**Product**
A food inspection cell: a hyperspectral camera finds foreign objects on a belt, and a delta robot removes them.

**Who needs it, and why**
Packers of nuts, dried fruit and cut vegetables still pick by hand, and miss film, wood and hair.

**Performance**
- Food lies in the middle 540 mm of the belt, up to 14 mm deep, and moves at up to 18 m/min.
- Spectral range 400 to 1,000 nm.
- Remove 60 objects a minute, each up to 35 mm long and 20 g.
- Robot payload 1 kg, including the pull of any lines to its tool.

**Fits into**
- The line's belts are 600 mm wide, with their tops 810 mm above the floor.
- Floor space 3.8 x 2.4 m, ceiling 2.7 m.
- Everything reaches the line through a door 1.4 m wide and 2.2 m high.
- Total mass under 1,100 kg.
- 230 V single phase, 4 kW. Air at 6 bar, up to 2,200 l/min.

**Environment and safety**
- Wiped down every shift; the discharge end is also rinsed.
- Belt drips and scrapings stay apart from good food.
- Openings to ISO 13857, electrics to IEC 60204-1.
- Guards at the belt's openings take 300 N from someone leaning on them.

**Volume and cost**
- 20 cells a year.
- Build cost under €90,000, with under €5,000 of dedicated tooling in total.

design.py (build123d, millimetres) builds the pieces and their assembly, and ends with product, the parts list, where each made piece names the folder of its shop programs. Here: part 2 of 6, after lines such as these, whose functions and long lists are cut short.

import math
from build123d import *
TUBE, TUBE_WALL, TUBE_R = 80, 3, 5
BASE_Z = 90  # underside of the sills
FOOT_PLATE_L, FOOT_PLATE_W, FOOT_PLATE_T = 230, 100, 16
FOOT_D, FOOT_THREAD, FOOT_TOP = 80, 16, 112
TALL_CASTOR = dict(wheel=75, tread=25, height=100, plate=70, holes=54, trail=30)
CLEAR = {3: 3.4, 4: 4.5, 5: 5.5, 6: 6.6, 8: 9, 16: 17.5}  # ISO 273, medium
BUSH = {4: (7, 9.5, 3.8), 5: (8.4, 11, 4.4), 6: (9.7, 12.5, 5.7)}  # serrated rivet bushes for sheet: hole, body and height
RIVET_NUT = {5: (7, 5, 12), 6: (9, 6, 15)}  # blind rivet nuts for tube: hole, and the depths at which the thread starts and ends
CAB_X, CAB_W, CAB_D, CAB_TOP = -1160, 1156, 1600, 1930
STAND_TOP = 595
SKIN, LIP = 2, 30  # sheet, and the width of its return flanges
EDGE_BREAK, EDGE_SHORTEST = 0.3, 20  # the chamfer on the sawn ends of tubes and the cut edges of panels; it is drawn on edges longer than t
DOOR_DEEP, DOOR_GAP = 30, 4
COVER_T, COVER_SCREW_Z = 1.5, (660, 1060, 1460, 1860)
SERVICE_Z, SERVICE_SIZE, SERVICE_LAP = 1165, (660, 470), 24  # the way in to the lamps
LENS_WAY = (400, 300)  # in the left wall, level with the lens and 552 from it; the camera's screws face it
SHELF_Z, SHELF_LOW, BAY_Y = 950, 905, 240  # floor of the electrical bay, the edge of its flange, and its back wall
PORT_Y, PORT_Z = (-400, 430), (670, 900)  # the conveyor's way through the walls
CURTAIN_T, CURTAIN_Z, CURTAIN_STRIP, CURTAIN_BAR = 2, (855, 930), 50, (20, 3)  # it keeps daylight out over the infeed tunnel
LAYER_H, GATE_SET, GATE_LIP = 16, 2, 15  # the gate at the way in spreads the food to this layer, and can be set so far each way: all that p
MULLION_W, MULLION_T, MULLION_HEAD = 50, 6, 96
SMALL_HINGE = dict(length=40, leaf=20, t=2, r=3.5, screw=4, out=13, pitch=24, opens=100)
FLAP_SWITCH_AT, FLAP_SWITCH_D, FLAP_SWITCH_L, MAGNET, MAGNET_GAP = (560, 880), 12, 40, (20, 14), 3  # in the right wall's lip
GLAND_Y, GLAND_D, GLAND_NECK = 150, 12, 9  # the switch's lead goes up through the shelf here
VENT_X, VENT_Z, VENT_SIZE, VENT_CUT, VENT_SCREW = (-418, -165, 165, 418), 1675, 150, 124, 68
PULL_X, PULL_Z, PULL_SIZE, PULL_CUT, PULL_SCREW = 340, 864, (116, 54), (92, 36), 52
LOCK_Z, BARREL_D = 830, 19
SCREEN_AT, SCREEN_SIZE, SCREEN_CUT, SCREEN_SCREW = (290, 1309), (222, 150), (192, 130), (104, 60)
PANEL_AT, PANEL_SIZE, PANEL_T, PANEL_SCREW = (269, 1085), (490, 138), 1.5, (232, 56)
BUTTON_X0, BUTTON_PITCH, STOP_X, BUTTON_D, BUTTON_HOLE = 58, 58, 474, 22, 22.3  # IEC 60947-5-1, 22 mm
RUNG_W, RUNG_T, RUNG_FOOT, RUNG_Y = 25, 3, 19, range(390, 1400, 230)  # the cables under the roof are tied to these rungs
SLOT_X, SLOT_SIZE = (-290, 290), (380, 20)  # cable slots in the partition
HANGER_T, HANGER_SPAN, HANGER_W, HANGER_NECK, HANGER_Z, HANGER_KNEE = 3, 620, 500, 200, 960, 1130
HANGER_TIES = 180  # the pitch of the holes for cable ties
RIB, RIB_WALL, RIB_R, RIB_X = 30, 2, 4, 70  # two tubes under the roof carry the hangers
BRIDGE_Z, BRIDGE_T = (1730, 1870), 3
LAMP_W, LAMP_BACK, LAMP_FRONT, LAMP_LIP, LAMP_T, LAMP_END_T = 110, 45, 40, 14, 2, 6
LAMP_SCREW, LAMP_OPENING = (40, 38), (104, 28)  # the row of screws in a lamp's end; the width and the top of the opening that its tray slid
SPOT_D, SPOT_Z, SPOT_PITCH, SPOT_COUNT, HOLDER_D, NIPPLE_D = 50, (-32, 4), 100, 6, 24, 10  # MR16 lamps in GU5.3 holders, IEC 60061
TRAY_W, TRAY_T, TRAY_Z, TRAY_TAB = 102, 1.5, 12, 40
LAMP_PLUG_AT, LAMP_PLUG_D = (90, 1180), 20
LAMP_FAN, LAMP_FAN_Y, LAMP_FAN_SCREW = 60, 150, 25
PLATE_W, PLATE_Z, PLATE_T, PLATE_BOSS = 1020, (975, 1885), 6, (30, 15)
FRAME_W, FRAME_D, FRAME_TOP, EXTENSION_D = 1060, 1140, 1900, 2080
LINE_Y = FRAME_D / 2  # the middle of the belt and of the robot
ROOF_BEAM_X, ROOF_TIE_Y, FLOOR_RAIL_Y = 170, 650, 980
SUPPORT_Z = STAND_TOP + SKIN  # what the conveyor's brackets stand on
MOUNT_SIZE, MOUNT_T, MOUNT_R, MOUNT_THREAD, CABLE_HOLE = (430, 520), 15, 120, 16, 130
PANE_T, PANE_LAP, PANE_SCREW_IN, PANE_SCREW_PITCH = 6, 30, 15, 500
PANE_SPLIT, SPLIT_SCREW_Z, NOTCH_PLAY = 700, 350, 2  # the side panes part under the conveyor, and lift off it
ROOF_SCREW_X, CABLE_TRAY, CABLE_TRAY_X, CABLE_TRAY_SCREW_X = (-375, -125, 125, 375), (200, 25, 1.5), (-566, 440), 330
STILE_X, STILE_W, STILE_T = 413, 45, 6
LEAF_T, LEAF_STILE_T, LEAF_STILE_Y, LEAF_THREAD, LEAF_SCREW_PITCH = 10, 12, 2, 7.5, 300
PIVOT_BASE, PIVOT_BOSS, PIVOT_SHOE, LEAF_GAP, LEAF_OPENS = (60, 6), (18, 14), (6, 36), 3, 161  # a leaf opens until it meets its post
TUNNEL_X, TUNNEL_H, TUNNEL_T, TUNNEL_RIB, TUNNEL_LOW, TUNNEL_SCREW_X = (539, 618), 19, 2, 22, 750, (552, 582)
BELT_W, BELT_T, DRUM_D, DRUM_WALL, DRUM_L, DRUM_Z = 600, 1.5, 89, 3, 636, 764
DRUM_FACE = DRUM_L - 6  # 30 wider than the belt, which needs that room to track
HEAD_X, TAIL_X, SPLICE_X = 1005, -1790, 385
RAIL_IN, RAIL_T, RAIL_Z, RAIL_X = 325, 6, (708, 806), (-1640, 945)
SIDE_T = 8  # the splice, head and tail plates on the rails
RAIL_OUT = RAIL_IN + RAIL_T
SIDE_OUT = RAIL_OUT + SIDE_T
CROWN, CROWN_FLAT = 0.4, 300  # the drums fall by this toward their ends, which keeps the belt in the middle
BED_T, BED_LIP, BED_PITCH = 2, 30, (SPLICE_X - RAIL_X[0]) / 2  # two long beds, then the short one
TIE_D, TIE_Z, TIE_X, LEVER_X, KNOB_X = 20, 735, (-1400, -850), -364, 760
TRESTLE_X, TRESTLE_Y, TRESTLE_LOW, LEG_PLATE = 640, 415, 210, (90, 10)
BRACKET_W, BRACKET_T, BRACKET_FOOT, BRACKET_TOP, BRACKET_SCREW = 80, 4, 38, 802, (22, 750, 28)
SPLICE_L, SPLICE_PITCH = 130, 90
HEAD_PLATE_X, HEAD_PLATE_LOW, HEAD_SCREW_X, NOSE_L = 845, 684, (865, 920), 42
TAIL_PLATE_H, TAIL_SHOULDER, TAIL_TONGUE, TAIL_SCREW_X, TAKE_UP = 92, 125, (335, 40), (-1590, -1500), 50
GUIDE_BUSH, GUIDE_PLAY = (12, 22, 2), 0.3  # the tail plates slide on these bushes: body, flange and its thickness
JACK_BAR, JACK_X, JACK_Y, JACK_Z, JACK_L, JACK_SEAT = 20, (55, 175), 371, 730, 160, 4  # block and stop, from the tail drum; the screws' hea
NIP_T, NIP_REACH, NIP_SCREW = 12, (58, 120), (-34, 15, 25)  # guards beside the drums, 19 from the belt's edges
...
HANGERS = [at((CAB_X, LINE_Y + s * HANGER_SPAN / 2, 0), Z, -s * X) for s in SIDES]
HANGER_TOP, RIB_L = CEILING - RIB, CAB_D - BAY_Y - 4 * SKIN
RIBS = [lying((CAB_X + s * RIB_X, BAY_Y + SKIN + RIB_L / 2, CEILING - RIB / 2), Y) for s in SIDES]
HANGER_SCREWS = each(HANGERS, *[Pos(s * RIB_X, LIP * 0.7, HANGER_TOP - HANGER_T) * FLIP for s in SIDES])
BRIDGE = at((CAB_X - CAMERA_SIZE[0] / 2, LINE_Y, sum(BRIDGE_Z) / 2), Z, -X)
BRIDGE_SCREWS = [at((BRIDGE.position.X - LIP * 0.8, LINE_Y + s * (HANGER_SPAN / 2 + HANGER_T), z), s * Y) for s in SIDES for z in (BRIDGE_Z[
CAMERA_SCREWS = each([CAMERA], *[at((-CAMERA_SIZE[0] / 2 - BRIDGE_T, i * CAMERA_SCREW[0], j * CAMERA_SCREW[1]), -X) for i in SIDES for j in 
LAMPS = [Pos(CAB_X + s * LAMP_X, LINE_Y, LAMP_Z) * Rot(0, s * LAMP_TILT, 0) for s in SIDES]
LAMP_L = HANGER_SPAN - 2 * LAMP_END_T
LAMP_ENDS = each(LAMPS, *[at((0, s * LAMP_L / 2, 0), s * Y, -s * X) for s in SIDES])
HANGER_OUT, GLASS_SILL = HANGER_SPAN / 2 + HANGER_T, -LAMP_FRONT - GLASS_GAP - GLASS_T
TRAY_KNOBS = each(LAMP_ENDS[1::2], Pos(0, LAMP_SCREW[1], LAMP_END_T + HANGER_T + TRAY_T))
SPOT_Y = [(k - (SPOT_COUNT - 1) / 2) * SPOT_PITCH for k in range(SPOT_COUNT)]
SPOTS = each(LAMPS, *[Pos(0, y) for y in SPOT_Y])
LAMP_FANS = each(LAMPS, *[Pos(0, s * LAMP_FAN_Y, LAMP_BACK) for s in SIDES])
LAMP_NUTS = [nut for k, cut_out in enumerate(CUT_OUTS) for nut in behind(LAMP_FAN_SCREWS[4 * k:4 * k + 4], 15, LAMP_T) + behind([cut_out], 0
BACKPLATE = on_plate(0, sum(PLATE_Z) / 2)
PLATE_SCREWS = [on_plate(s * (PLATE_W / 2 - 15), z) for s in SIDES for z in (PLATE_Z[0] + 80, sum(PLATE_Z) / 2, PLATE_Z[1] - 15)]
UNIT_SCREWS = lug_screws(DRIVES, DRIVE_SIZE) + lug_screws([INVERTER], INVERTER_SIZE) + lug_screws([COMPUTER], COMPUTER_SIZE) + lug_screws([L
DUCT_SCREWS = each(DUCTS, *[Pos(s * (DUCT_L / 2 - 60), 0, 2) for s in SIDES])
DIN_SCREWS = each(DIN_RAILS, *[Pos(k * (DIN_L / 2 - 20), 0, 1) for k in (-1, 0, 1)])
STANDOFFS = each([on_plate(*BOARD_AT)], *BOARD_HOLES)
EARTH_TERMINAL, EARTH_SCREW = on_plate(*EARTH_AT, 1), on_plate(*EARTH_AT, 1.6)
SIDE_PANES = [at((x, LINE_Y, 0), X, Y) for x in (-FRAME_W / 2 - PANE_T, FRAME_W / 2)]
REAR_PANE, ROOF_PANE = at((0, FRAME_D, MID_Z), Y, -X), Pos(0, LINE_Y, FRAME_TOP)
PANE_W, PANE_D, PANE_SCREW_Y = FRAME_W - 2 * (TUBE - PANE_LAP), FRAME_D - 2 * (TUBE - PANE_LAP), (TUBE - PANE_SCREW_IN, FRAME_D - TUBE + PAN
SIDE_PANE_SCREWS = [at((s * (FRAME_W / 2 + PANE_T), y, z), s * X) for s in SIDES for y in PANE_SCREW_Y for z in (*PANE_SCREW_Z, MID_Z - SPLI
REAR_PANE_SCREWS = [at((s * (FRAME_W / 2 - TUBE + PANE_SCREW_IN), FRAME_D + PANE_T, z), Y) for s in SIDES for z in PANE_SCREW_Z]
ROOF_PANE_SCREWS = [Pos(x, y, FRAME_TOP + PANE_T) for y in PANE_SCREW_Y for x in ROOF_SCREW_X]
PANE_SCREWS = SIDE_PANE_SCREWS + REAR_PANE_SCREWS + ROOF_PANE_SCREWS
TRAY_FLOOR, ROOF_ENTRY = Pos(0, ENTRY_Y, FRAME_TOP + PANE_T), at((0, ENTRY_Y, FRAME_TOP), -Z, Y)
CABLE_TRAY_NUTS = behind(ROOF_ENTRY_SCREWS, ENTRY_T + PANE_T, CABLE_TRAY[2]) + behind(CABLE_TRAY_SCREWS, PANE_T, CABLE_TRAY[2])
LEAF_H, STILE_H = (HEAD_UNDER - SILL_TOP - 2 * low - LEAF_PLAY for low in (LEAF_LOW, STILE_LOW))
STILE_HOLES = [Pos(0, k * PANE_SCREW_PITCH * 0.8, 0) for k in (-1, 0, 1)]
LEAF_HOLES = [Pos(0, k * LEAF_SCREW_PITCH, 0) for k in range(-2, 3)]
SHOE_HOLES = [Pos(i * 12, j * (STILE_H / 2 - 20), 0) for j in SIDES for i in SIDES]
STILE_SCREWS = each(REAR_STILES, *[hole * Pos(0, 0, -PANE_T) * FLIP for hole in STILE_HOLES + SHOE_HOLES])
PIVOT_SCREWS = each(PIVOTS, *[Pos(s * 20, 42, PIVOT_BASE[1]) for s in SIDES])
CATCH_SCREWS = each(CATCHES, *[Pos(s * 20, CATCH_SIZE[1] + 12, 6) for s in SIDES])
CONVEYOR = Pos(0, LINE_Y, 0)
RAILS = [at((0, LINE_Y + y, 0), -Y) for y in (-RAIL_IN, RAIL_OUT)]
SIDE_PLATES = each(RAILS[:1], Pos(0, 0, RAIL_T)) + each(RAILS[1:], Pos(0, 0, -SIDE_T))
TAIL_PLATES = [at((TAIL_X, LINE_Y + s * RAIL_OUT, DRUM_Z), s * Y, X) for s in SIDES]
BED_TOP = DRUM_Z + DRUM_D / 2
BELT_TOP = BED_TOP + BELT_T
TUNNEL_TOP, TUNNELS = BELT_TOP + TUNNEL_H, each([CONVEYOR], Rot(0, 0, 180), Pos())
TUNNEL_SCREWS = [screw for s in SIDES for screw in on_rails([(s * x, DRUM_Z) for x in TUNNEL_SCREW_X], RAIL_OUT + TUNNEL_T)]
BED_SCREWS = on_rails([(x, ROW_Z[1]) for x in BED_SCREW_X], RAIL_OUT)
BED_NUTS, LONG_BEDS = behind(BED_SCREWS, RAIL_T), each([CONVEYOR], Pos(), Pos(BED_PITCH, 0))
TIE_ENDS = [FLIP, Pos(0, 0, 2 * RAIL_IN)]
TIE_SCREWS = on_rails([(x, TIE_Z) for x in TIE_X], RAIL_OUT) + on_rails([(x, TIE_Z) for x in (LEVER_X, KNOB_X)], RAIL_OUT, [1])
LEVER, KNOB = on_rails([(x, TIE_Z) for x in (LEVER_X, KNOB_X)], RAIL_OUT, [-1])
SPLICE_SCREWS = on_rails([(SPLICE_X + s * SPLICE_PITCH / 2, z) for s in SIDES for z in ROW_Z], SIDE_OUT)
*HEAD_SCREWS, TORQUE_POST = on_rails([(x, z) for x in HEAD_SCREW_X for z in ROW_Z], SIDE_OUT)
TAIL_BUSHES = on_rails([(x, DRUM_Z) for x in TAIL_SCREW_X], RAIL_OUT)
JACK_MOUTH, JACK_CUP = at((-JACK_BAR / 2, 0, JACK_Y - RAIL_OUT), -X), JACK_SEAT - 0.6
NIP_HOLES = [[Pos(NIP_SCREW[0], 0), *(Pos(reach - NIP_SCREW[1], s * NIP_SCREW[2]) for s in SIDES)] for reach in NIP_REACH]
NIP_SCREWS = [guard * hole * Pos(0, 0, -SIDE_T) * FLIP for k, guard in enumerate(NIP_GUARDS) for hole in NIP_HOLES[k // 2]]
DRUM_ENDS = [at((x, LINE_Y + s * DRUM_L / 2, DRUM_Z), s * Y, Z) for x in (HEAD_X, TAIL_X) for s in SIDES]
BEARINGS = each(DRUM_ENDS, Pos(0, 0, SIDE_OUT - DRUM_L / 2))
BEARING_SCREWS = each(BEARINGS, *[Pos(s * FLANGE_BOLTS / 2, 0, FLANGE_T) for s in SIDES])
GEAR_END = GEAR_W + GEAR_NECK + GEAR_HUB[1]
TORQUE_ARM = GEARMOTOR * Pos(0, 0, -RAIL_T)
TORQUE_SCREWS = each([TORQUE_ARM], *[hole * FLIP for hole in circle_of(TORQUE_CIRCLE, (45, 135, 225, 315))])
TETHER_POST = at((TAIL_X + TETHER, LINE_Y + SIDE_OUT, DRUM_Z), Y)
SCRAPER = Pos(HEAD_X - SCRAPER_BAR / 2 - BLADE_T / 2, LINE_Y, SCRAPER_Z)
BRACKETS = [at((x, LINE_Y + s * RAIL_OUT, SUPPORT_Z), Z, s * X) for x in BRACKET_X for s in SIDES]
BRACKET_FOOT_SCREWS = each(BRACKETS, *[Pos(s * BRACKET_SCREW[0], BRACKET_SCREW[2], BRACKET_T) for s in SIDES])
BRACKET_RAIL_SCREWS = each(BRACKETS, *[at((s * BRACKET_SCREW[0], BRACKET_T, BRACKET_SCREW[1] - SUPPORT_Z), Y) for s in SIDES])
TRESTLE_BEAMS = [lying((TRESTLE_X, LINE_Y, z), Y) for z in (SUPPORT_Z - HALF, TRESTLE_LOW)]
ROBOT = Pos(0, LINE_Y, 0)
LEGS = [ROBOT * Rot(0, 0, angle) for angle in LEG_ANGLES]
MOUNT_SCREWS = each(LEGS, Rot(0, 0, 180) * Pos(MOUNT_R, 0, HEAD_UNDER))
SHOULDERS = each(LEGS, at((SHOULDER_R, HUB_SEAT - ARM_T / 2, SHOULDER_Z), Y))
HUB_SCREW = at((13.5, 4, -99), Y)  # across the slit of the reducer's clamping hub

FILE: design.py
HUB_PLUG = HUB_SCREW * Pos(0, 0, 38)
OUTPUT_HOLES = circle_of(OUTPUT_CIRCLE, range(45, 360, 45))
ARM_SCREWS = each(SHOULDERS, *[hole * Pos(0, 0, HUB_FLOOR) for hole in OUTPUT_HOLES])
ARM_DOWELS = each(SHOULDERS, Pos(OUTPUT_CIRCLE / 2, 0, DIAMOND_SEAT[1]))
ARM_STOP_HOLES = [Pos(x, ARM_STOP_SCREW[2], 0) for x in ARM_STOP_SCREW[:2]]
ARM_STOP_SCREWS = each(SHOULDERS, *[hole * Pos(0, 0, ARM_T - HUB_SEAT) for hole in ARM_STOP_HOLES])
ELBOWS = each(LEGS, at((SHOULDER_R + ARM_L, 0, SHOULDER_Z), Y))
WRISTS = each(LEGS, at((PLATFORM_R, 0, PLATFORM_Z), Y))
STUDS = each(ELBOWS + WRISTS, FLIP * Pos(0, 0, BAR_L / 2), Pos(0, 0, BAR_L / 2))
RODS = each(LEGS, *[Pos(PLATFORM_R, s * PAIR / 2, PLATFORM_Z) * Rot(0, ROD_LEAN, 0) * Rot(0, 0, s * 90) for s in SIDES])
SOCKETS = each(RODS, Pos(0, 0, ROD_L) * FLIP, Pos())
CUPS = each(SOCKETS, at((0, 0, 0), X))
SPRING_PINS = each(SOCKETS, at((0, 0, PIN_S), Y))
SPRING_L = PAIR - PIN_D
SPRINGS = each(SOCKETS[0::4] + SOCKETS[1::4], *[at((-PIN_D / 2, s * SPRING_Y, PIN_S), -X) for s in SIDES])
HOSE_CLIP, ROD_BRIDGE = each(RODS[:1], Pos(0, 0, CLIP_S), Pos(0, 0, PIN_S))
HOSE_CREST = at((HOSE_CLIP * Pos(CLIP_OUT, 0)).position, Y.rotate(Axis.X, -CLIP_TILT))
PLATFORM = ROBOT * Pos(0, 0, PLATFORM_Z)
VENTURI_LOW = -PLATFORM_T / 2 - VENTURI_L
NOZZLE_TOP, SEAL_Z = -PLATFORM_T / 2 - PLENUM_ROOF + 4, VENTURI_LOW + NOZZLE_SPIGOT - 4.5
NOZZLE_HOLES = circle_of(NOZZLE_CIRCLE, LEG_ANGLES)
NOZZLE_SCREWS = each([PLATFORM], *[hole * Pos(0, 0, VENTURI_LOW - NOZZLE_FLANGE) * FLIP for hole in NOZZLE_HOLES])
AIR_PORT = PLATFORM * Rot(0, 0, AIR_ANGLE) * at((VENTURI_D / 2 - AIR_FLAT, 0, AIR_Z), X)
AIR_REACH = AIR_R - VENTURI_D / 2 + AIR_FLAT

# Suction line
CAN = Pos(-FRAME_SIDE, CAN_Y, SILL_TOP)
CAN_SCREWS = each([CAN], *[Pos(0, s * (CAN_D / 2 + 45), CAN_PLATE) for s in SIDES])
CAN_TOP = CAN * Pos(0, 0, CAN_PLATE + CAN_H)
LID = CAN_TOP * Pos(0, 0, CAN_PLATE + GASKET_T)
LID_HOLES = circle_of(CAN_RING[1], (45, 135, 225, 315))
LID_KNOBS = each([LID], *[hole * Pos(0, 0, LID_T) for hole in LID_HOLES])
ELBOW_PIPES = [at((PIPE_X, PIPE_Y, PIPE_Z), X.rotate(Axis.Y, PIPE_SLOPE), Y) * Pos(0, 0, -PIPE_R - PIPE_LEGS[0]), LID * Pos(LID_PIPE, 0, -10)]
PIPE_END = at((PIPE_R + PIPE_LEGS[1], 0, PIPE_LEGS[0] + PIPE_R), X)
PIPE_PLATE = at((PIPE_X, FRAME_D, PIPE_Z), -Y)
PIPE_SCREWS = each([PIPE_PLATE], *[corner * FLIP for corner in corners(PIPE_FLANGE[2], PIPE_FLANGE[2], -PANE_T)])
AIR_WAY = at((AIR_WAY_X, FRAME_D + PANE_T, PIPE_Z), Y)
CUFFS = [PLATFORM * Pos(0, 0, PLATFORM_T / 2 + HOSE_SPIGOT), ELBOW_PIPES[0] * FLIP, *each(ELBOW_PIPES, PIPE_END)]
EXHAUST = LID * Pos(LID_FILTER, 0, LID_T)
AIR_SET = CAN * Pos(0, AIR_SET_Y, CAN_PLATE)
AIR_SET_SCREWS = each([AIR_SET], *[Pos(s * (AIR_SET_W / 2 - 10), 0, 3) for s in SIDES])

# Discharge unit
END_MID = (sum(END_X) / 2, sum(END_Y) / 2)
END_SIZE = (END_X[1] - END_X[0], END_Y[1] - END_Y[0])
END_UNIT = Pos(0, END_MID[1], 0)
END_LONG_RAILS = [lying((END_MID[0], END_MID[1] + s * (END_SIZE[1] - END_TUBE) / 2, END_BASE + END_TUBE / 2), X, -s * Y) for s in SIDES]
END_SHORT_RAILS = [lying((END_MID[0] + s * (END_SIZE[0] - END_TUBE) / 2, END_MID[1], END_BASE + END_TUBE / 2), Y, -s * X) for s in SIDES]
END_PADS = each([Pos(*END_MID, TALL_CASTOR["height"])], *corners((END_SIZE[0] - END_PAD[0]) / 2, (END_SIZE[1] - END_PAD[1]) / 2))
END_CASTORS = [pad * Pos(math.copysign(20, END_MID[0] - pad.position.X), 0, 0) for pad in END_PADS]
END_PADS = [pad * Rot(0, 0, 180 * (pad.position.X > END_MID[0])) for pad in END_PADS]
END_CASTOR_SCREWS = castor_screws(END_CASTORS, TALL_CASTOR)
DECK = Pos(*END_MID, DECK_Z - SKIN)
HOOD_SIDES = [at((0, y, 0), -Y) for y in (END_Y[0], END_Y[1] + HOOD_T)]
CHUTE = Pos(sum(CHUTE_X) / 2, 0, CHUTE_Z) * Rot(CHUTE_SLOPE, 0, 0)
HATCH = at((sum(HATCH_X) / 2, END_Y[0], sum(HATCH_Z) / 2), -Y)
HATCH_HINGES = [at((HATCH_X[1] - HATCH_GAP / 2, END_Y[0], z), -Y, -X) for z in HATCH_HINGE_Z]
HATCH_FIXED_SCREWS, HATCH_DOOR_SCREWS = hinge_screws(HATCH_HINGES, -1, SMALL_HINGE), hinge_screws(HATCH_HINGES, 1, SMALL_HINGE)
HATCH_STOP = at((HATCH_X[0] + 1, END_Y[0] + SKIN, sum(HATCH_Z) / 2), -Y)
HANDLE = at((HANDLE_AT[0], END_Y[0], HANDLE_AT[1]), -Y)
HANDLE_SCREWS = each([HANDLE], *[Pos(0, s * (HANDLE_L / 2 - 5), -SKIN) * FLIP for s in SIDES])
HATCH_LOCK = at((HATCH_LOCK_X, END_Y[0], HANDLE_AT[1]), -Y)
DOCKS = [Pos(TRESTLE_X, y, TRESTLE_LOW + HALF) for y in DOCK_Y]
DOCK_SCREWS = each(DOCKS, Pos(0, 0, DOCK_LUG[1]))


# ---------------------------------------------------------------- Features that pieces share; each works on the part being built

CUT = Mode.SUBTRACT


def block(x, y, z, mode=Mode.ADD):
    """A box between limits; a single number is a size about the origin."""
    spans = [sorted(v) if isinstance(v, (tuple, list)) else (-v / 2, v / 2) for v in (x, y, z)]
    with Locations(tuple(sum(span) / 2 for span in spans)):
        Box(*(b - a for a, b in spans), mode=mode)


def disc(diameter, z0, z1, places=(Pos(),), mode=Mode.ADD):
    with Locations(*[place * Pos(0, 0, (z0 + z1) / 2) for place in places]):
        Cylinder(diameter / 2, abs(z1 - z0), mode=mode)


def holes(place, screws, diameter, depth=14):
    """The holes under these screws, in the piece that stands at place."""
    disc(diameter, 0, -depth, local(place, screws), CUT)


def rounded(width, height, radius):
    with BuildSketch() as outline:
        RectangleRounded(width, height, radius)
    return outline.sketch


def polygon(points, radius=0):
    """An outline whose corners are rounded by radius, or by a third number of their own."""
    with BuildSketch() as outline:
        Polygon(*[p[:2] for p in points], align=None)
        for p in points:
            if r := p[2] if len(p) > 2 else radius:
                fillet(outline.vertices().sort_by_distance((*p[:2], 0))[0], r)
    return outline.sketch


def folded(points, t, radius=None):
    """The section of a folded sheet: points run along one skin, and the metal lies to their left."""
    radius, line = radius or t, [Vector(*p) for p in points]
    ways = [(b - a).normalized() for a, b in zip(line, line[1:])]
    near, far = [], []
    for p, a, b in zip(line, ways[:1] + ways, ways + ways[-1:]):
        turn, q = a.cross(b).Z, p + Z.cross(a + b) * (t / (1 + a.dot(b)))
        outer, inner = (radius + t, radius) if abs(turn) > 1e-6 else (0, 0)
        near.append((p.X, p.Y, outer if turn > 0 else inner))
        far.append((q.X, q.Y, inner if turn > 0 else outer))
    return polygon(near + far[::-1])


def sweep_along(axis, section, span, mode=Mode.ADD):
    """Extrudes a section drawn in (y, z), (x, z) or (x, y) along x, y or z."""
    start, end = sorted(span) if isinstance(span, (tuple, list)) else (-span / 2, span / 2)
    plane, way = {"x": (Plane.YZ.offset(start), X), "y": (Plane.XZ.offset(-start), Y), "z": (Plane.XY.offset(start), Z)}[axis]
    extrude(plane * section, end - start, dir=way, mode=mode)


def window(place, others, size, radius=3, depth=10):
    for other in local(place, others):
        extrude(other * rounded(*size, radius), depth, both=True, mode=CUT)


def turned(profile):
    """Revolves (radius, z) points, rounded by a third number, about z."""
    revolve(Plane.XZ * polygon(profile), Axis.Z)


def box_tube(length, mitred=False, size=TUBE, wall=TUBE_WALL, radius=TUBE_R):
    with BuildSketch() as section:
        RectangleRounded(size, size, radius)
        RectangleRounded(size - 2 * wall, size - 2 * wall, radius - wall, mode=CUT)
    sweep_along("x", section.sketch, length)
    if mitred:
        a, b, c = length / 2 + 1, length / 2 - size - 1, size / 2 + 1
        sweep_along("z", polygon([(-a, -c), (a, -c), (b, c), (-b, c)]), 2 * size, Mode.INTERSECT)
    else:
        chamfer([edge for end in faces().filter_by(Axis.X) for edge in end.outer_wire().edges()], EDGE_BREAK)


def pan(width, height):
    """A door with four return flanges; its face is z = 0."""
    # Its corners are drawn as they leave the brake; they are then welded shut and ground
    deep, corner = DOOR_DEEP, 2 * SKIN + 0.3
    for axis, across, along in (("y", width, height), ("x", height, width)):
        sweep_along(axis, folded([(across / 2, -deep), (across / 2, 0), (-across / 2, 0), (-across / 2, -deep)], SKIN), along - 2 * corner)


def break_edges(panel, size):
    """Chamfers both corners of a panel's cut edges; with no size they stay square, as the laser leaves them."""
    def square(edge):
        a, b = (face.normal_at(edge @ 0.5) for face in panel.faces() if edge in face.edges())
        return a.dot(b) < 0.5

    if size:
        chamfer(panel.edges().filter_by(lambda edge: edge.length > EDGE_SHORTEST and not edge.is_closed).filter_by(square), size)


def port(place, x):
    window(place, [at((x, LINE_Y + sum(PORT_Y) / 2, sum(PORT_Z) / 2), X, Y)], (PORT_Y[1] - PORT_Y[0], PORT_Z[1] - PORT_Z[0]), 10)


# ---------------------------------------------------------------- Stand, robot frame and trestle

def make_stand_hinge_rail():
    with BuildPart() as rail:
        box_tube(CAB_W, True)
        holes(STAND_HEADS[0], HINGE_FIXED_SCREWS[12:], RIVET_NUT[5][0])
    return rail.part


def make_stand_rear_rail():
    with BuildPart() as rail:
        box_tube(CAB_W, True)
    return rail.part


def make_stand_sill():
    with BuildPart() as sill:
        box_tube(CAB_W, True)
        holes(STAND_SILLS[0], FOOT_WAYS[:2], FOOT_THREAD + 4, 30)
    return sill.part


def make_stand_post():
    with BuildPart() as post:
        box_tube(STAND_TOP - BASE_Z, True)
    return post.part


def make_stand_side_rail():
    with BuildPart() as rail:
        box_tube(CAB_D - 2 * TUBE)
    return rail.part


def make_stand_bearer():
    with BuildPart() as bearer:
        box_tube(CAB_D - 2 * TUBE)
        holes(STAND_BEARERS[0], FLOOR_SCREWS[:3], RIVET_NUT[6][0])
    return bearer.part


def make_conveyor_bearer():
    with BuildPart() as bearer:
        box_tube(CAB_D - 2 * TUBE)
        holes(CONVEYOR_BEARER, BRACKET_FOOT_SCREWS[:4], RIVET_NUT[6][0])
    return bearer.part


def make_stand_cross_rail():
    with BuildPart() as rail:
        box_tube(CAB_W - 2 * TUBE)
    return rail.part


def make_stand_prop():
    with BuildPart() as prop:
        box_tube(STAND_TOP - BASE_Z - 2 * TUBE)
    return prop.part


def make_front_head():
    with BuildPart() as head:
        box_tube(FRAME_W, True)
        holes(FRAME_HEADS[0], PIVOT_SCREWS + CATCH_SCREWS + ROOF_PANE_SCREWS, RIVET_NUT[5][0])
    return head.part


def make_rear_head():
    with BuildPart() as head:
        box_tube(FRAME_W, True)
        holes(FRAME_HEADS[1], ROOF_PANE_SCREWS, RIVET_NUT[5][0])
    return head.part


def make_front_sill():
    with BuildPart() as sill:
        box_tube(FRAME_W, True)
        holes(FRAME_SILLS[0], PIVOT_SCREWS + CATCH_SCREWS, RIVET_NUT[5][0])
        holes(FRAME_SILLS[0], FOOT_WAYS, FOOT_THREAD + 4, 30)
    return sill.part


def make_rear_sill():
    with BuildPart() as sill:
        box_tube(FRAME_W, True)
        holes(FRAME_SILLS[1], FOOT_WAYS, FOOT_THREAD + 4, 30)
    return sill.part


def make_front_post():
    with BuildPart() as post:
        box_tube(FRAME_TOP - BASE_Z, True)
        holes(FRAME_POSTS[0], PANE_SCREWS, RIVET_NUT[5][0])
    return post.part


def make_rear_post():
    with BuildPart() as post:
        box_tube(FRAME_TOP - BASE_Z, True)
        holes(FRAME_POSTS[2], PANE_SCREWS, RIVET_NUT[5][0])
    return post.part


def make_frame_rail():
    with BuildPart() as rail:
        box_tube(FRAME_D - 2 * TUBE)
    return rail.part


def make_roof_tie():
    with BuildPart() as tie:
        box_tube(FRAME_SIDE - ROOF_BEAM_X - TUBE)
    return tie.part


def make_floor_rail():
    with BuildPart() as rail:
        box_tube(FRAME_W - 2 * TUBE)
    return rail.part


def make_extension_rail():
    with BuildPart() as rail:
        box_tube(EXTENSION_D - FRAME_D - TUBE)
    return rail.part


def make_collector_rail():
    with BuildPart() as rail:
        box_tube(EXTENSION_D - FRAME_D - TUBE)
        holes(EXTENSION_RAILS[0], CAN_SCREWS, RIVET_NUT[6][0])
    return rail.part


def make_extension_end():
    with BuildPart() as rail:
        box_tube(FRAME_W)
        holes(EXTENSION_END, FOOT_WAYS, FOOT_THREAD + 4, 30)
    return rail.part


def make_end_cap():
    with BuildPart() as cap:
        extrude(rounded(TUBE - 2, TUBE - 2, TUBE_R), SKIN)
    return cap.part


def make_foot_plate():
    with BuildPart() as plate:
        extrude(Pos(FOOT_PLATE_L / 2, 0) * rounded(FOOT_PLATE_L, FOOT_PLATE_W, TUBE_R), FOOT_PLATE_T)
        holes(FOOT_PLATES[0], FOOT_WAYS[:1], FOOT_THREAD, FOOT_TOP)
        holes(FOOT_PLATES[0], CASTOR_SCREWS[:4], 6, 20)
    return plate.part


def make_mount_plate():
    with BuildPart() as plate:
        extrude(rounded(*MOUNT_SIZE, 20), MOUNT_T)
        disc(CABLE_HOLE, 0, MOUNT_T, mode=CUT)
        holes(MOUNT, MOUNT_SCREWS, CLEAR[MOUNT_THREAD], MOUNT_T)
    return plate.part


def make_trestle_leg():
    with BuildPart() as leg:
        box_tube(SUPPORT_Z - BASE_Z)
    return leg.part


def make_trestle_beam():
    with BuildPart() as beam:
        box_tube(2 * TRESTLE_Y - TUBE)
        holes(TRESTLE_BEAMS[0], BRACKET_FOOT_SCREWS, RIVET_NUT[6][0])
    return beam.part


def make_trestle_brace():
    with BuildPart() as brace:
        box_tube(2 * TRESTLE_Y - TUBE)
        holes(TRESTLE_BEAMS[1], DOCK_SCREWS, RIVET_NUT[6][0])
    return brace.part


def make_leg_cap():
    with BuildPart() as cap:
        extrude(rounded(LEG_PLATE[0], LEG_PLATE[0], TUBE_R), LEG_PLATE[1])
    return cap.part


def make_leg_plate():
    with BuildPart() as plate:
        extrude(rounded(LEG_PLATE[0], LEG_PLATE[0], TUBE_R), FOOT_PLATE_T)
        disc(FOOT_THREAD, 0, FOOT_PLATE_T, mode=CUT)
    return plate.part


def make_cart_dock():
    with BuildPart() as lug:  # it lies on the trestle's brace
        half, reach = DOCK_LUG[0] / 2, END_X[0] - TRESTLE_X
        extrude(polygon([(-half, -half, 8), (reach, -half), (reach, half), (-half, half, 8)]), DOCK_LUG[1])
        disc(CLEAR[6] + 1.4, 0, DOCK_LUG[1], mode=CUT)
    return lug.part


def make_frame_dock():
    with BuildPart() as pin:
        disc(DOCK_D, 0, LINK_L)
        tapped([Pos(0, 0, LINK_L)], 8, END_THREAD)
    return pin.part

def make_stand_dock_rail():
    with BuildPart() as rail:
        box_tube(CAB_D - 2 * TUBE)
        holes(STAND_SIDE_RAILS[1], LINK_SCREWS, CLEAR[8])
        holes(STAND_SIDE_RAILS[1], each(LINK_SCREWS, Pos(0, 0, TUBE)), 16)  # the way in for screw and key
    return rail.part


def tapped(mouths, thread, deep):
    """Blind tapped holes: the thread at its major diameter, then the tap drill and its point."""
    pitch = {4: 0.7, 5: 0.8, 6: 1, 8: 1.25}[thread]
    blind(mouths, thread, deep, round(thread - pitch + 0.01, 1), deep + 3 * pitch)


def reamed(mouths, diameter, deep):
    blind(mouths, diameter, deep + 1.5, diameter - 0.2, deep + 2)


def blind(mouths, diameter, deep, drill, drilled):
    section = polygon([(0, 0), (diameter / 2, 0), (diameter / 2, -deep), (drill / 2, -deep), (drill / 2, -drilled), (0, -drilled - 0.3 * drill)])
    for mouth in mouths:
        revolve(mouth * (Plane.XZ * section), Axis(mouth.position, Plane(mouth).z_dir), mode=CUT)


# ---------------------------------------------------------------- Cabinet

def side_wall(s):
    inner, outer = s * (WALL_X - LIP), s * WALL_X
    sweep_along("z", folded([(inner, DOOR_DEEP), (outer, DOOR_DEEP), (outer, CAB_D), (inner, CAB_D)][::s], SKIN), (SUPPORT_Z, CEILING))
    port(CABINET, CAB_X + outer)
    holes(CABINET, WALL_NUTS + COVER_NUTS, BUSH[5][0], SKIN)
    holes(CABINET, FITTING_NUTS, BUSH[4][0], SKIN)


def make_left_wall(edge=EDGE_BREAK):
    with BuildPart() as wall:
        side_wall(-1)
        holes(CABINET, [ISOLATOR], BUTTON_HOLE)
        holes(CABINET, [INLET], 46)
        window(CABINET, [LENS_LID], LENS_WAY, 10)
        holes(CABINET, LENS_NUTS, BUSH[6][0], SKIN)
        break_edges(wall, edge)
    return wall.part


def make_right_wall(edge=EDGE_BREAK):
    with BuildPart() as wall:
        side_wall(1)
        window(CABINET, [ENTRY], (ENTRY_L, 18))
        holes(CABINET, [FLAP_SWITCH], FLAP_SWITCH_D + 0.5, SKIN)
        break_edges(wall, edge)
    return wall.part


def make_roof(edge=EDGE_BREAK):
    with BuildPart() as roof:
        sweep_along("x", folded([(CAB_D, CAB_TOP - LIP), (CAB_D, CAB_TOP), (DOOR_DEEP, CAB_TOP), (DOOR_DEEP, CAB_TOP - LIP)], SKIN), CAB_W - 2 * LIP - 1)
        block(CAB_W, (DOOR_DEEP + 3 * SKIN, CAB_D - 3 * SKIN), (CEILING, CAB_TOP))
        for s in SIDES:  # ears close the corners over the walls' lips
            block((s * (WALL_X - LIP + SKIN), s * WALL_X), (DOOR_DEEP, CAB_D), (CEILING, CAB_TOP))
        holes(CABINET, [TOWER], BUTTON_HOLE)
        holes(CABINET, MULLION_SCREWS[:2], CLEAR[5])
        break_edges(roof, edge)
    return roof.part


def make_roof_rib():
    with BuildPart() as rib:
        box_tube(RIB_L, False, RIB, RIB_WALL, RIB_R)
        holes(RIBS[0], HANGER_SCREWS, RIVET_NUT[6][0])
    return rib.part


def make_floor(edge=EDGE_BREAK):
    with BuildPart() as floor:
        block(CAB_W, (DOOR_DEEP, CAB_D), (STAND_TOP, SUPPORT_Z))
        holes(CABINET, FLOOR_SCREWS + BRACKET_FOOT_SCREWS[:4], CLEAR[6] + 1.4)
        break_edges(floor, edge)
    return floor.part


def make_partition():
    with BuildPart() as partition:
        sweep_along("x", folded([(BAY_Y, CEILING), (BAY_Y, SHELF_Z), (DOOR_DEEP, SHELF_Z), (DOOR_DEEP, SHELF_LOW)], SKIN), CAB_W - 2 * SKIN)
        for s in SIDES:
            block((s * (WALL_X - LIP - 1), s * WALL_X), (0, DOOR_DEEP + 3 * SKIN), (SUPPORT_Z, CAB_TOP), CUT)
        window(CABINET, SLOTS, SLOT_SIZE, 8)
        holes(CABINET, SHELF_NUTS, BUSH[5][0], SKIN)
        holes(CABINET, [SHELF_GLAND], GLAND_D + 0.5, SKIN)
    return partition.part


def make_plate_boss():
    with BuildPart() as boss:
        disc(PLATE_BOSS[0], 0, PLATE_BOSS[1])
        disc(8, 0, PLATE_BOSS[1], mode=CUT)
    return boss.part


def make_mullion():
    with BuildPart() as mullion:
        y = DOOR_DEEP + SKIN
        sweep_along("x", folded([(y, CEILING - 2 * SKIN), (y, SHELF_Z), (y + 1.4 * LIP, SHELF_Z)], MULLION_T, 2 * MULLION_T), MULLION_W)
        block(MULLION_HEAD, (y, y + MULLION_T), (CAB_TOP - LIP, CEILING - 2 * SKIN))
        holes(CABINET, MULLION_SCREWS[:2], 5)
        holes(CABINET, MULLION_SCREWS[2:], CLEAR[5])
    return mullion.part


def make_rear_cover(edge=EDGE_BREAK):
    with BuildPart() as cover:
        extrude(rounded(CAB_W - 4 * SKIN, CAB_TOP - SUPPORT_Z, 3), COVER_T)
        holes(REAR_COVER, COVER_SCREWS, CLEAR[5] + 1)
        window(REAR_COVER, CHAMBER_FANS, (VENT_CUT + 1, VENT_CUT + 1), 1)
        holes(REAR_COVER, CHAMBER_FAN_SCREWS, CLEAR[4])
        window(REAR_COVER, [SERVICE_LID], SERVICE_SIZE, 10)
        holes(REAR_COVER, SERVICE_SCREWS, BUSH[5][0])
        break_edges(cover, edge)
    return cover.part


def make_service_lid(edge=EDGE_BREAK):
    with BuildPart() as lid:
        extrude(rounded(*(size + 2 * SERVICE_LAP for size in SERVICE_SIZE), 10), COVER_T)
        holes(SERVICE_LID, SERVICE_SCREWS, CLEAR[5] + 1)
        break_edges(lid, edge)
    return lid.part


def make_lens_lid(edge=EDGE_BREAK):
    with BuildPart() as lid:
        extrude(rounded(*(size + 2 * SERVICE_LAP for size in LENS_WAY), 10), COVER_T)
        holes(LENS_LID, LENS_KNOBS, CLEAR[6] + 0.4)
        break_edges(lid, edge)
    return lid.part


def make_cable_rung():
    with BuildPart() as rung:
        sweep_along("y", folded([(0, RUNG_FOOT), (0, 0), (RUNG_L, 0), (RUNG_L, RUNG_FOOT)], RUNG_T), RUNG_W)
    return rung.part


def door(place):
    pan(*DOOR_SIZE)
    window(place, VENTS, (VENT_CUT + 1, VENT_CUT + 1), 1)
    holes(place, VENT_SCREWS + LATCH_SCREWS, CLEAR[4])
    holes(place, LATCHES, BARREL_D + 0.4)
    holes(place, DOOR_NUTS[:12], BUSH[5][0], SKIN)


def make_left_door(edge=EDGE_BREAK):
    with BuildPart() as leaf:
        door(DOORS[0])
        break_edges(leaf, edge)
    return leaf.part


def make_right_door(edge=EDGE_BREAK):
    with BuildPart() as leaf:
        door(DOORS[1])
        window(DOORS[1], [SCREEN], (SCREEN_CUT[0] + 1, SCREEN_CUT[1] + 1), 1)
        holes(DOORS[1], SCREEN_SCREWS, CLEAR[4])
        holes(DOORS[1], PANEL_SCREWS, BUSH[4][0])
        holes(DOORS[1], BUTTONS, BUTTON_HOLE + 1)
        break_edges(leaf, edge)
    return leaf.part


def make_flap(edge=EDGE_BREAK):
    with BuildPart() as flap:
        pan(*FLAP_SIZE)
        window(FLAP, PULLS, (PULL_CUT[0] + 1, PULL_CUT[1] + 1))
        holes(FLAP, PULL_SCREWS, CLEAR[4])
        holes(FLAP, [LOCK], BARREL_D + 0.4)
        holes(FLAP, DOOR_NUTS[12:], BUSH[5][0], SKIN)
        break_edges(flap, edge)
    return flap.part


def make_button_plate(edge=EDGE_BREAK):
    with BuildPart() as plate:
        extrude(rounded(*PANEL_SIZE, 3), PANEL_T)
        holes(PANEL, BUTTONS, BUTTON_HOLE)
        holes(PANEL, PANEL_SCREWS, CLEAR[4])
        break_edges(plate, edge)
    return plate.part


def make_curtain():
    with BuildPart() as curtain:
        top, low = CURTAIN_BAR[0] / 2, CURTAIN_BAR[0] / 2 - CURTAIN_Z[1] + CURTAIN_Z[0]
        block(BELT_W, (low, top), (0, CURTAIN_T))
        for x in range(CURTAIN_STRIP, BELT_W, CURTAIN_STRIP):
            block((x - BELT_W / 2 - 1, x - BELT_W / 2 + 1), (low, -3 * top), (0, CURTAIN_T), CUT)
        holes(CURTAINS[0], CURTAIN_SCREWS[:3], CLEAR[4])
    return curtain.part


def make_layer_gate(edge=EDGE_BREAK):
    with BuildPart() as gate:  # its blunt, upright face draws nothing in
        top, low = CURTAIN_BAR[0] / 2 + GATE_SET, BELT_TOP + LAYER_H - CURTAINS[0].position.Z
        sweep_along("x", folded([(top, SKIN), (low, SKIN), (low, -GATE_LIP)], SKIN), 2 * RAIL_IN)
        with BuildSketch(*local(CURTAINS[0], under(CURTAIN_SCREWS[:3], CURTAIN_BAR[1]))):
            SlotCenterToCenter(2 * GATE_SET, CLEAR[4], rotation=90)
        extrude(amount=-SKIN, mode=CUT)
        break_edges(gate, edge)
    return gate.part


def make_curtain_bar(edge=EDGE_BREAK):
    with BuildPart() as bar:
        extrude(Pos(0, 0, CURTAIN_T) * rounded(BELT_W, CURTAIN_BAR[0], 2), CURTAIN_BAR[1])
        holes(CURTAINS[0], CURTAIN_SCREWS[:3], CLEAR[4])
        break_edges(bar, edge)
    return bar.part


def make_backplate():
    with BuildPart() as plate:
        extrude(rounded(PLATE_W, PLATE_Z[1] - PLATE_Z[0], 5), -PLATE_T)
        holes(BACKPLATE, PLATE_SCREWS, CLEAR[8] + 1)
        holes(BACKPLATE, UNIT_SCREWS + DUCT_SCREWS + DIN_SCREWS + [EARTH_SCREW], 5)
        holes(BACKPLATE, STANDOFFS, 3)
    return plate.part


def lamp_opening(place, screw, under=0):
    """The way for a lamp's tray and window, and the row of holes over it."""
    (width, top), low = LAMP_OPENING, GLASS_SILL - under
    window(Pos(), [place * Pos(0, (low + top) / 2)], (width, top - low), 1, LAMP_END_T)
    disc(screw, 0, LAMP_END_T, [place * Pos(k * LAMP_SCREW[0], LAMP_SCREW[1]) for k in (-1, 0, 1)], CUT)


def make_lamp_hanger():
    with BuildPart() as hanger:
        sweep_along("x", folded([(LIP + HANGER_T, HANGER_TOP), (-HANGER_T, HANGER_TOP), (-HANGER_T, HANGER_KNEE)], HANGER_T), HANGER_NECK)
        neck, wing = HANGER_NECK / 2, HANGER_W / 2
        sweep_along("y", polygon([(-wing, HANGER_Z), (wing, HANGER_Z), (wing, HANGER_KNEE), (neck, HANGER_KNEE + neck, 0), (-neck, HANGER_KNEE + neck, 0), (-wing, HANGER_KNEE)], 10), (-HANGER_T, 0))
        holes(HANGERS[0], HANGER_SCREWS[:2], CLEAR[6] + 0.4)
        disc(CLEAR[6], 0, -14, [s for screw in local(HANGERS[0], BRIDGE_SCREWS[:2]) for s in (screw, Pos(-2 * screw.position.X, 0, 0) * screw)], CUT)
        for end in local(HANGERS[0], LAMP_ENDS[0::2]):
            lamp_opening(end * Pos(0, 0, LAMP_END_T), CLEAR[6], 2)
        for s in SIDES:  # for the lamps' sockets, and for the ties of their cables
            disc(LAMP_PLUG_D + 0.4, 0, HANGER_T, [at((s * LAMP_PLUG_AT[0], 0, LAMP_PLUG_AT[1]), -Y)], CUT)
            disc(CLEAR[5], 0, HANGER_T, [at((s * (LAMP_PLUG_AT[0] - 20), 0, z), -Y) for z in range(HANGER_KNEE + HANGER_TIES, BRIDGE_Z[0], HANGER_TIES)], CUT)
    return hanger.part


def make_camera_bridge():
    with BuildPart() as bridge:
        half = HANGER_SPAN / 2
        sweep_along("z", folded([(1.3 * LIP, half), (0, half), (0, -half), (1.3 * LIP, -half)], BRIDGE_T), BRIDGE_Z[1] - BRIDGE_Z[0])
        holes(BRIDGE, BRIDGE_SCREWS, BUSH[6][0])
        with BuildSketch(*local(BRIDGE, CAMERA_SCREWS)):  # slots set the camera's height
            SlotOverall(24, CLEAR[4], rotation=90)
        extrude(amount=-BRIDGE_T, mode=CUT)
    return bridge.part


def air_slots(wall):
    """Cooling air comes in at both sides of each lamp."""
    window(Pos(), [at((s * wall, y, -LAMP_FRONT / 2), X, Y) for s in SIDES for y in SPOT_Y], (60, 8), 3, 4)


def make_lamp_housing():
    with BuildPart() as housing:
        w = LAMP_W / 2
        sweep_along("y", folded([(w - LAMP_LIP, -LAMP_FRONT), (w, -LAMP_FRONT), (w, LAMP_BACK), (-w, LAMP_BACK), (-w, -LAMP_FRONT), (LAMP_LIP - w, -LAMP_FRONT)], LAMP_T), LAMP_L)
        holes(LAMPS[0], LAMP_FANS[:2], LAMP_FAN - 6)
        holes(LAMPS[0], LAMP_NUTS[:5], BUSH[4][0], LAMP_T)
        air_slots(w)
    return housing.part


def make_lamp_tray():
    with BuildPart() as tray:  # it stands on the housing's lips, and draws out to the rear with its six lamps
        w, low, top, tab = TRAY_W / 2, LAMP_T - LAMP_FRONT, TRAY_Z + TRAY_T, HANGER_OUT + TRAY_T
        sweep_along("y", folded([(w, low), (w, top), (-w, top), (-w, low)], TRAY_T), LAMP_L - 8)
        sweep_along("x", folded([(0, TRAY_Z), (tab, TRAY_Z), (tab, LAMP_SCREW[1] + 10)], TRAY_T), TRAY_TAB)
        disc(CLEAR[6] + 1.4, 0, -TRAY_T, local(LAMPS[0], TRAY_KNOBS[:1]), CUT)
        holes(LAMPS[0], each(SPOTS[:SPOT_COUNT], Pos(0, 0, top)), NIPPLE_D + 0.4, TRAY_T)
        window(Pos(), [Pos(0, y + SPOT_PITCH / 2, top) for y in SPOT_Y[:-1]], (70, 40), 5, TRAY_T)
        air_slots(w)
    return tray.part


def make_lamp_end():
    with BuildPart() as end:
        low, high = GLASS_SILL - 8, LAMP_BACK + 5
        extrude(Pos(0, (low + high) / 2) * rounded(LAMP_W + 10, high - low, 5), LAMP_END_T)
        lamp_opening(Pos(), 6)
    return end.part


# ---------------------------------------------------------------- Glazing

def side_pane(z0, z1):
    extrude(Pos(0, (z0 + z1) / 2) * rounded(PANE_D, z1 - z0, 5), PANE_T)
    holes(SIDE_PANES[1], SIDE_PANE_SCREWS, 8)


def make_side_pane():
    with BuildPart() as pane:
        side_pane(PANE_SPLIT + 1, HEAD_UNDER + PANE_LAP)
        window(Pos(), [Pos(0, PANE_SPLIT)], (2 * (RAIL_OUT + NOTCH_PLAY), 2 * (TUNNEL_TOP + 2 * NOTCH_PLAY - PANE_SPLIT)), 5)
    return pane.part


def make_lower_side_pane():
    with BuildPart() as pane:
        side_pane(SILL_TOP - PANE_LAP, PANE_SPLIT)
    return pane.part


def make_roof_pane():
    with BuildPart() as pane:
        extrude(rounded(PANE_W, PANE_D, 5), PANE_T)
        holes(ROOF_PANE, ROOF_PANE_SCREWS, 8)
        holes(ROOF_PANE, CABLE_TRAY_NUTS, CLEAR[6])
        window(ROOF_PANE, [ROOF_ENTRY], (ENTRY_L, 20), 5)
    return pane.part


def make_cable_tray(edge=EDGE_BREAK):
    with BuildPart() as tray:
        width, high, t = CABLE_TRAY
        sweep_along("x", folded([(-width / 2, high), (-width / 2, 0), (width / 2, 0), (width / 2, high)], t), CABLE_TRAY_X)
        holes(TRAY_FLOOR, CABLE_TRAY_NUTS, BUSH[4][0], t)
        window(TRAY_FLOOR, [ROOF_ENTRY], (ENTRY_L, 30), 5)
        break_edges(tray, edge)
    return tray.part


def make_guard_tunnel(edge=EDGE_BREAK):
    with BuildPart() as tunnel:  # two upturned ribs stiffen its roof: 300 N in the middle move it 1 mm
        (x0, x1), y, corner = TUNNEL_X, RAIL_OUT + TUNNEL_T, 2 * TUNNEL_T + 0.3
        top, rib = TUNNEL_TOP + TUNNEL_T, TUNNEL_TOP + TUNNEL_RIB
        sweep_along("x", folded([(y, TUNNEL_LOW), (y, top), (-y, top), (-y, TUNNEL_LOW)], TUNNEL_T), (x0 + corner, x1 - corner))
        sweep_along("y", folded([(x0, rib), (x0, TUNNEL_TOP), (x1, TUNNEL_TOP), (x1, rib)], TUNNEL_T), 2 * (y - corner))
        block((TRESTLE_X - BRACKET_W / 2 - 3, x1), 2 * y, (TUNNEL_LOW, RAIL_Z[1]), CUT)  # room for the rail brackets
        holes(CONVEYOR, TUNNEL_SCREWS, CLEAR[5])
        break_edges(tunnel, edge)
    return tunnel.part


def make_rear_pane():
    with BuildPart() as pane:
        extrude(Pos(0, (PANE_LAP + 4) / 2) * rounded(PANE_W, HEAD_UNDER - SILL_TOP + PANE_LAP - 4, 5), PANE_T)
        holes(REAR_PANE, REAR_PANE_SCREWS + STILE_SCREWS + PIPE_SCREWS, 8)
        holes(REAR_PANE, [PIPE_PLATE * FLIP * Pos(0, 0, PANE_T)], PIPE_D + 5)
        holes(REAR_PANE, [AIR_WAY], AIR_TUBE + 4)
    return pane.part


def make_clear_leaf():
    with BuildPart() as leaf:
        inner, outer, shoe = LEAF_GAP / 2 - STILE_X, STILE_W / 2, -STILE_W / 2 - 6
        half = [(inner, LEAF_H / 2), (shoe, LEAF_H / 2), (shoe, STILE_H / 2, 5), (outer, STILE_H / 2)]
        extrude(polygon([(x, -y, *r) for x, y, *r in half] + half[::-1], 3), LEAF_T, dir=-Z)
        disc(8, 0, -LEAF_T, LEAF_HOLES, CUT)
        disc(CLEAR[6], 0, -LEAF_T, SHOE_HOLES, CUT)
    return leaf.part


def make_leaf_stile():
    with BuildPart() as stile:
        block(STILE_W, STILE_H, (0, LEAF_STILE_T))
        tapped(each(LEAF_HOLES + SHOE_HOLES, FLIP), 5, LEAF_THREAD)
    return stile.part


def make_stile():
    with BuildPart() as stile:
        extrude(rounded(STILE_W, LEAF_H, 2), STILE_T)
        disc(5, 0, STILE_T, STILE_HOLES + SHOE_HOLES, CUT)
    return stile.part


# ---------------------------------------------------------------- Conveyor

def side_rail(x0, x1):
    block((x0, x1), RAIL_Z, (0, RAIL_T))
    holes(RAILS[0], BED_SCREWS, CLEAR[5])
    holes(RAILS[0], TUNNEL_SCREWS, 5)
    holes(RAILS[0], TAIL_BUSHES, 8)
    holes(RAILS[0], TIE_SCREWS + [LEVER, KNOB], CLEAR[8])
    holes(RAILS[0], SPLICE_SCREWS + HEAD_SCREWS + BRACKET_RAIL_SCREWS, 6, 16)


def make_long_rail(edge=EDGE_BREAK):
    with BuildPart() as rail:
        side_rail(RAIL_X[0], SPLICE_X - 0.5)
        break_edges(rail, edge)
    return rail.part


def make_short_rail(edge=EDGE_BREAK):
    with BuildPart() as rail:
        side_rail(SPLICE_X + 0.5, RAIL_X[1])
        break_edges(rail, edge)
    return rail.part


def slider_bed(x0, x1, places):
    sweep_along("x", folded([(RAIL_IN, BED_TOP - BED_LIP), (RAIL_IN, BED_TOP), (-RAIL_IN, BED_TOP), (-RAIL_IN, BED_TOP - BED_LIP)], BED_T), (x0, x1))
    holes(CONVEYOR, BED_NUTS, BUSH[5][0], BED_T)
    for place in places:  # room for the tips of the screws in the rails
        holes(place, SPLICE_SCREWS + HEAD_SCREWS + [TORQUE_POST], 8, 22)


def make_long_bed():
    with BuildPart() as bed:
        slider_bed(RAIL_X[0], RAIL_X[0] + BED_PITCH - 1, LONG_BEDS)
    return bed.part


def make_short_bed():
    with BuildPart() as bed:
        slider_bed(SPLICE_X, RAIL_X[1], [CONVEYOR])
        tip = HEAD_X - round(math.sqrt((DRUM_D / 2 + NIP_GAP) ** 2 - (DRUM_D / 2 - BED_T) ** 2))
        block((RAIL_X[1], tip), DRUM_FACE + NIP_GAP, (BED_TOP - BED_T, BED_TOP))
    return bed.part


def make_splice_plate():
    with BuildPart() as plate:
        extrude(Pos(SPLICE_X, sum(RAIL_Z) / 2) * rounded(SPLICE_L, RAIL_Z[1] - RAIL_Z[0] - 4, 5), SIDE_T)
        holes(SIDE_PLATES[0], SPLICE_SCREWS[:4], CLEAR[6])
    return plate.part

def make_head_plate():
    with BuildPart() as plate:
        nose, top = HEAD_X + NOSE_L, BED_TOP + 1
        extrude(polygon([(HEAD_PLATE_X, RAIL_Z[0]), (RAIL_X[1] - 7, RAIL_Z[0]), (RAIL_X[1] - 7, HEAD_PLATE_LOW), (nose, HEAD_PLATE_LOW), (nose, top), (HEAD_PLATE_X, top)], 5), SIDE_T)
        holes(SIDE_PLATES[0], HEAD_SCREWS[:4], CLEAR[6])
        with BuildSketch(Pos(nose, SCRAPER_Z)):  # the scraper slides out of these slots for washing
            SlotCenterToCenter(2 * (nose - SCRAPER.position.X), CLEAR[8])
        extrude(amount=SIDE_T, mode=CUT)
        holes(SIDE_PLATES[0], NIP_SCREWS[:3], CLEAR[5])
        holes(SIDE_PLATES[0], BEARINGS[:1], SHAFT_D + 15)
        holes(SIDE_PLATES[0], BEARING_SCREWS[:2], 8, 20)
    return plate.part


def make_tail_plate(edge=EDGE_BREAK):
    with BuildPart() as plate:
        high, (end, tongue) = TAIL_PLATE_H / 2, TAIL_TONGUE
        half = [(-NOSE_L, high), (TAIL_SHOULDER, high), (TAIL_SHOULDER, tongue / 2), (end, tongue / 2)]
        extrude(polygon([(x, -y) for x, y in half] + half[::-1], 5), SIDE_T, dir=Z)
        with BuildSketch(Pos(sum(TAIL_SCREW_X) / 2 - TAIL_X, 0)):
            SlotCenterToCenter(TAIL_SCREW_X[1] - TAIL_SCREW_X[0] + TAKE_UP, GUIDE_BUSH[0] + GUIDE_PLAY)
        extrude(amount=SIDE_T, mode=CUT)
        holes(TAIL_PLATES[1], BEARINGS[3:], SHAFT_D + 15)
        holes(TAIL_PLATES[1], BEARING_SCREWS[6:], 8, 20)
        holes(TAIL_PLATES[1], [TETHER_POST], 4)
        holes(TAIL_PLATES[1], NIP_SCREWS[9:], CLEAR[5])
        break_edges(plate, edge)
    return plate.part


def make_jack_block():
    with BuildPart() as jack:
        block(JACK_BAR, JACK_BAR, (0, JACK_Y - SIDE_OUT + JACK_BAR / 2))
        disc(8, -JACK_BAR, JACK_BAR, [at((0, 0, JACK_Y - SIDE_OUT), X)], CUT)
    return jack.part


def make_jack_stop():
    with BuildPart() as stop:  # the screw's tip sits in its hollow, and cannot bow aside
        block(JACK_BAR, JACK_BAR, (0, JACK_Y - RAIL_OUT + JACK_BAR / 2))
        revolve(JACK_MOUTH * (Plane.XZ * polygon([(0, 0), (CLEAR[8] / 2, 0), (CLEAR[8] / 2, -JACK_CUP), (0, -JACK_CUP - 0.3 * CLEAR[8])])), Axis(JACK_MOUTH.position, X), mode=CUT)
    return stop.part


def nip_guard(k):
    extrude(Pos((NIP_REACH[k] - NOSE_L) / 2, 0) * rounded(NIP_REACH[k] + NOSE_L, TAIL_PLATE_H, 5), NIP_T)
    disc(SHAFT_D + 15, 0, NIP_T, mode=CUT)
    disc(10, 0, NIP_T, [Pos(0, s * FLANGE_BOLTS / 2) for s in SIDES], CUT)  # room for the tips of the bearing's screws
    disc(5, 0, NIP_T, NIP_HOLES[k], CUT)


def make_head_nip_guard():
    with BuildPart() as guard:
        nip_guard(0)
    return guard.part


def make_tail_nip_guard():
    with BuildPart() as guard:
        nip_guard(1)
        disc(CLEAR[5], 0, NIP_T, NIP_HOLES[1][1:], CUT)  # these two screws go on into the filler
    return guard.part


def make_nip_filler():
    with BuildPart() as filler:  # the belt's edge runs over and under it
        extrude(Pos((FILLER_TIP + NIP_REACH[1]) / 2, 0) * rounded(NIP_REACH[1] - FILLER_TIP, DRUM_D - 2 * FILLER_CLEAR, 2), FILLER_T)
        disc(DRUM_D + 2 * NIP_GAP, 0, FILLER_T, mode=CUT)
        disc(5, 0, FILLER_T, NIP_HOLES[1][1:], CUT)
    return filler.part


def make_cross_tie():
    with BuildPart() as tie:
        disc(TIE_D, 0, 2 * RAIL_IN)
        tapped(TIE_ENDS, 8, END_THREAD)
    return tie.part


def make_rail_bracket():
    with BuildPart() as bracket:
        sweep_along("x", folded([(0, BRACKET_TOP - SUPPORT_Z), (0, 0), (BRACKET_FOOT, 0)], BRACKET_T, 1.25 * BRACKET_T), BRACKET_W)
        holes(BRACKETS[0], BRACKET_FOOT_SCREWS[:2] + BRACKET_RAIL_SCREWS[:2], CLEAR[6] + 1.4)
    return bracket.part


def drum_shell_profile():
    r, end = DRUM_D / 2, DRUM_FACE / 2
    half = [(r, CROWN_FLAT / 2), (r - CROWN, end), (END_SEAT / 2, end), (END_SEAT / 2, end - END_T), (r - DRUM_WALL, end - END_T)]
    return [(x, -z) for x, z in half[::-1]] + half


def make_drum_shell():
    with BuildPart() as shell:
        turned(drum_shell_profile())
    return shell.part


def drum_end_profile():
    bore, spigot, rim = (AXLE_D + SLIP) / 2, (END_SEAT - SLIP) / 2, DRUM_D / 2 - 0.5
    return [(bore, -0.5), (bore + 0.5, 0), (rim - 0.5, 0), (rim, -0.5), (rim, -3), (spigot, -3), (spigot, 1 - END_T), (spigot - 1, -END_T), (bore + 0.5, -END_T), (bore, 0.5 - END_T)]


def make_drum_end():
    with BuildPart() as end:
        turned(drum_end_profile())
    return end.part


def shaft_profile(*steps):
    """A drum's shaft of bright bar, from its idle journal to those at the rear: (diameter, distance from the belt's middle) for each."""
    def journals(steps):
        r, z = AXLE_D / 2, SIDE_OUT + 1
        points = [(r, z - 0.5), (r - 0.5, z)]
        for diameter, end in steps:
            r, start, z = diameter / 2, z, end
            points += [(r, start), (r, z - 0.8), (r - 0.8, z)]
        return points + [(0, z)]

    return [(r, -z) for r, z in journals([(SHAFT_D, JOURNAL_END)])[::-1]] + journals(steps)


DRIVE_SHAFT = shaft_profile((SHAFT_D, GEAR_Y + GEAR_END + 2))
TAIL_SHAFT = shaft_profile((SHAFT_D, JOURNAL_END), (ENCODER_BORE, ENCODER_Y + 24))
SHAFTS = each(DRUM_ENDS[1::2], Pos(0, 0, -DRUM_L / 2))


def make_drive_shaft():
    with BuildPart() as shaft:
        turned(DRIVE_SHAFT)
    return shaft.part


def make_tail_shaft():
    with BuildPart() as shaft:
        turned(TAIL_SHAFT)
    return shaft.part


def make_torque_arm():
    with BuildPart() as arm:
        post = local(TORQUE_ARM, [TORQUE_POST])[0].position
        extrude(tapered(TORQUE_CIRCLE + 22, TORQUE_BUSH[0] + 14, math.hypot(post.X, post.Y)).rotate(Axis.Z, math.degrees(math.atan2(post.Y, post.X))), RAIL_T)
        disc(SHAFT_D + 20, 0, RAIL_T, mode=CUT)
        holes(TORQUE_ARM, TORQUE_SCREWS, CLEAR[6])
        disc(TORQUE_BUSH[0], 0, RAIL_T, [Pos(post.X, post.Y)], CUT)
    return arm.part


def tapered(large, small, length):
    """Two circles and their common tangents."""
    lean = math.asin((large - small) / 2 / length)
    a, b = Vector(math.sin(lean), math.cos(lean)), Vector(math.sin(lean), -math.cos(lean))
    with BuildSketch() as outline:
        with BuildLine():
            ThreePointArc(a * large / 2, (-large / 2, 0), b * large / 2)
            Line(b * large / 2, X * length + b * small / 2)
            ThreePointArc(X * length + b * small / 2, (length + small / 2, 0), X * length + a * small / 2)
            Line(X * length + a * small / 2, a * large / 2)
        make_face()
    return outline.sketch
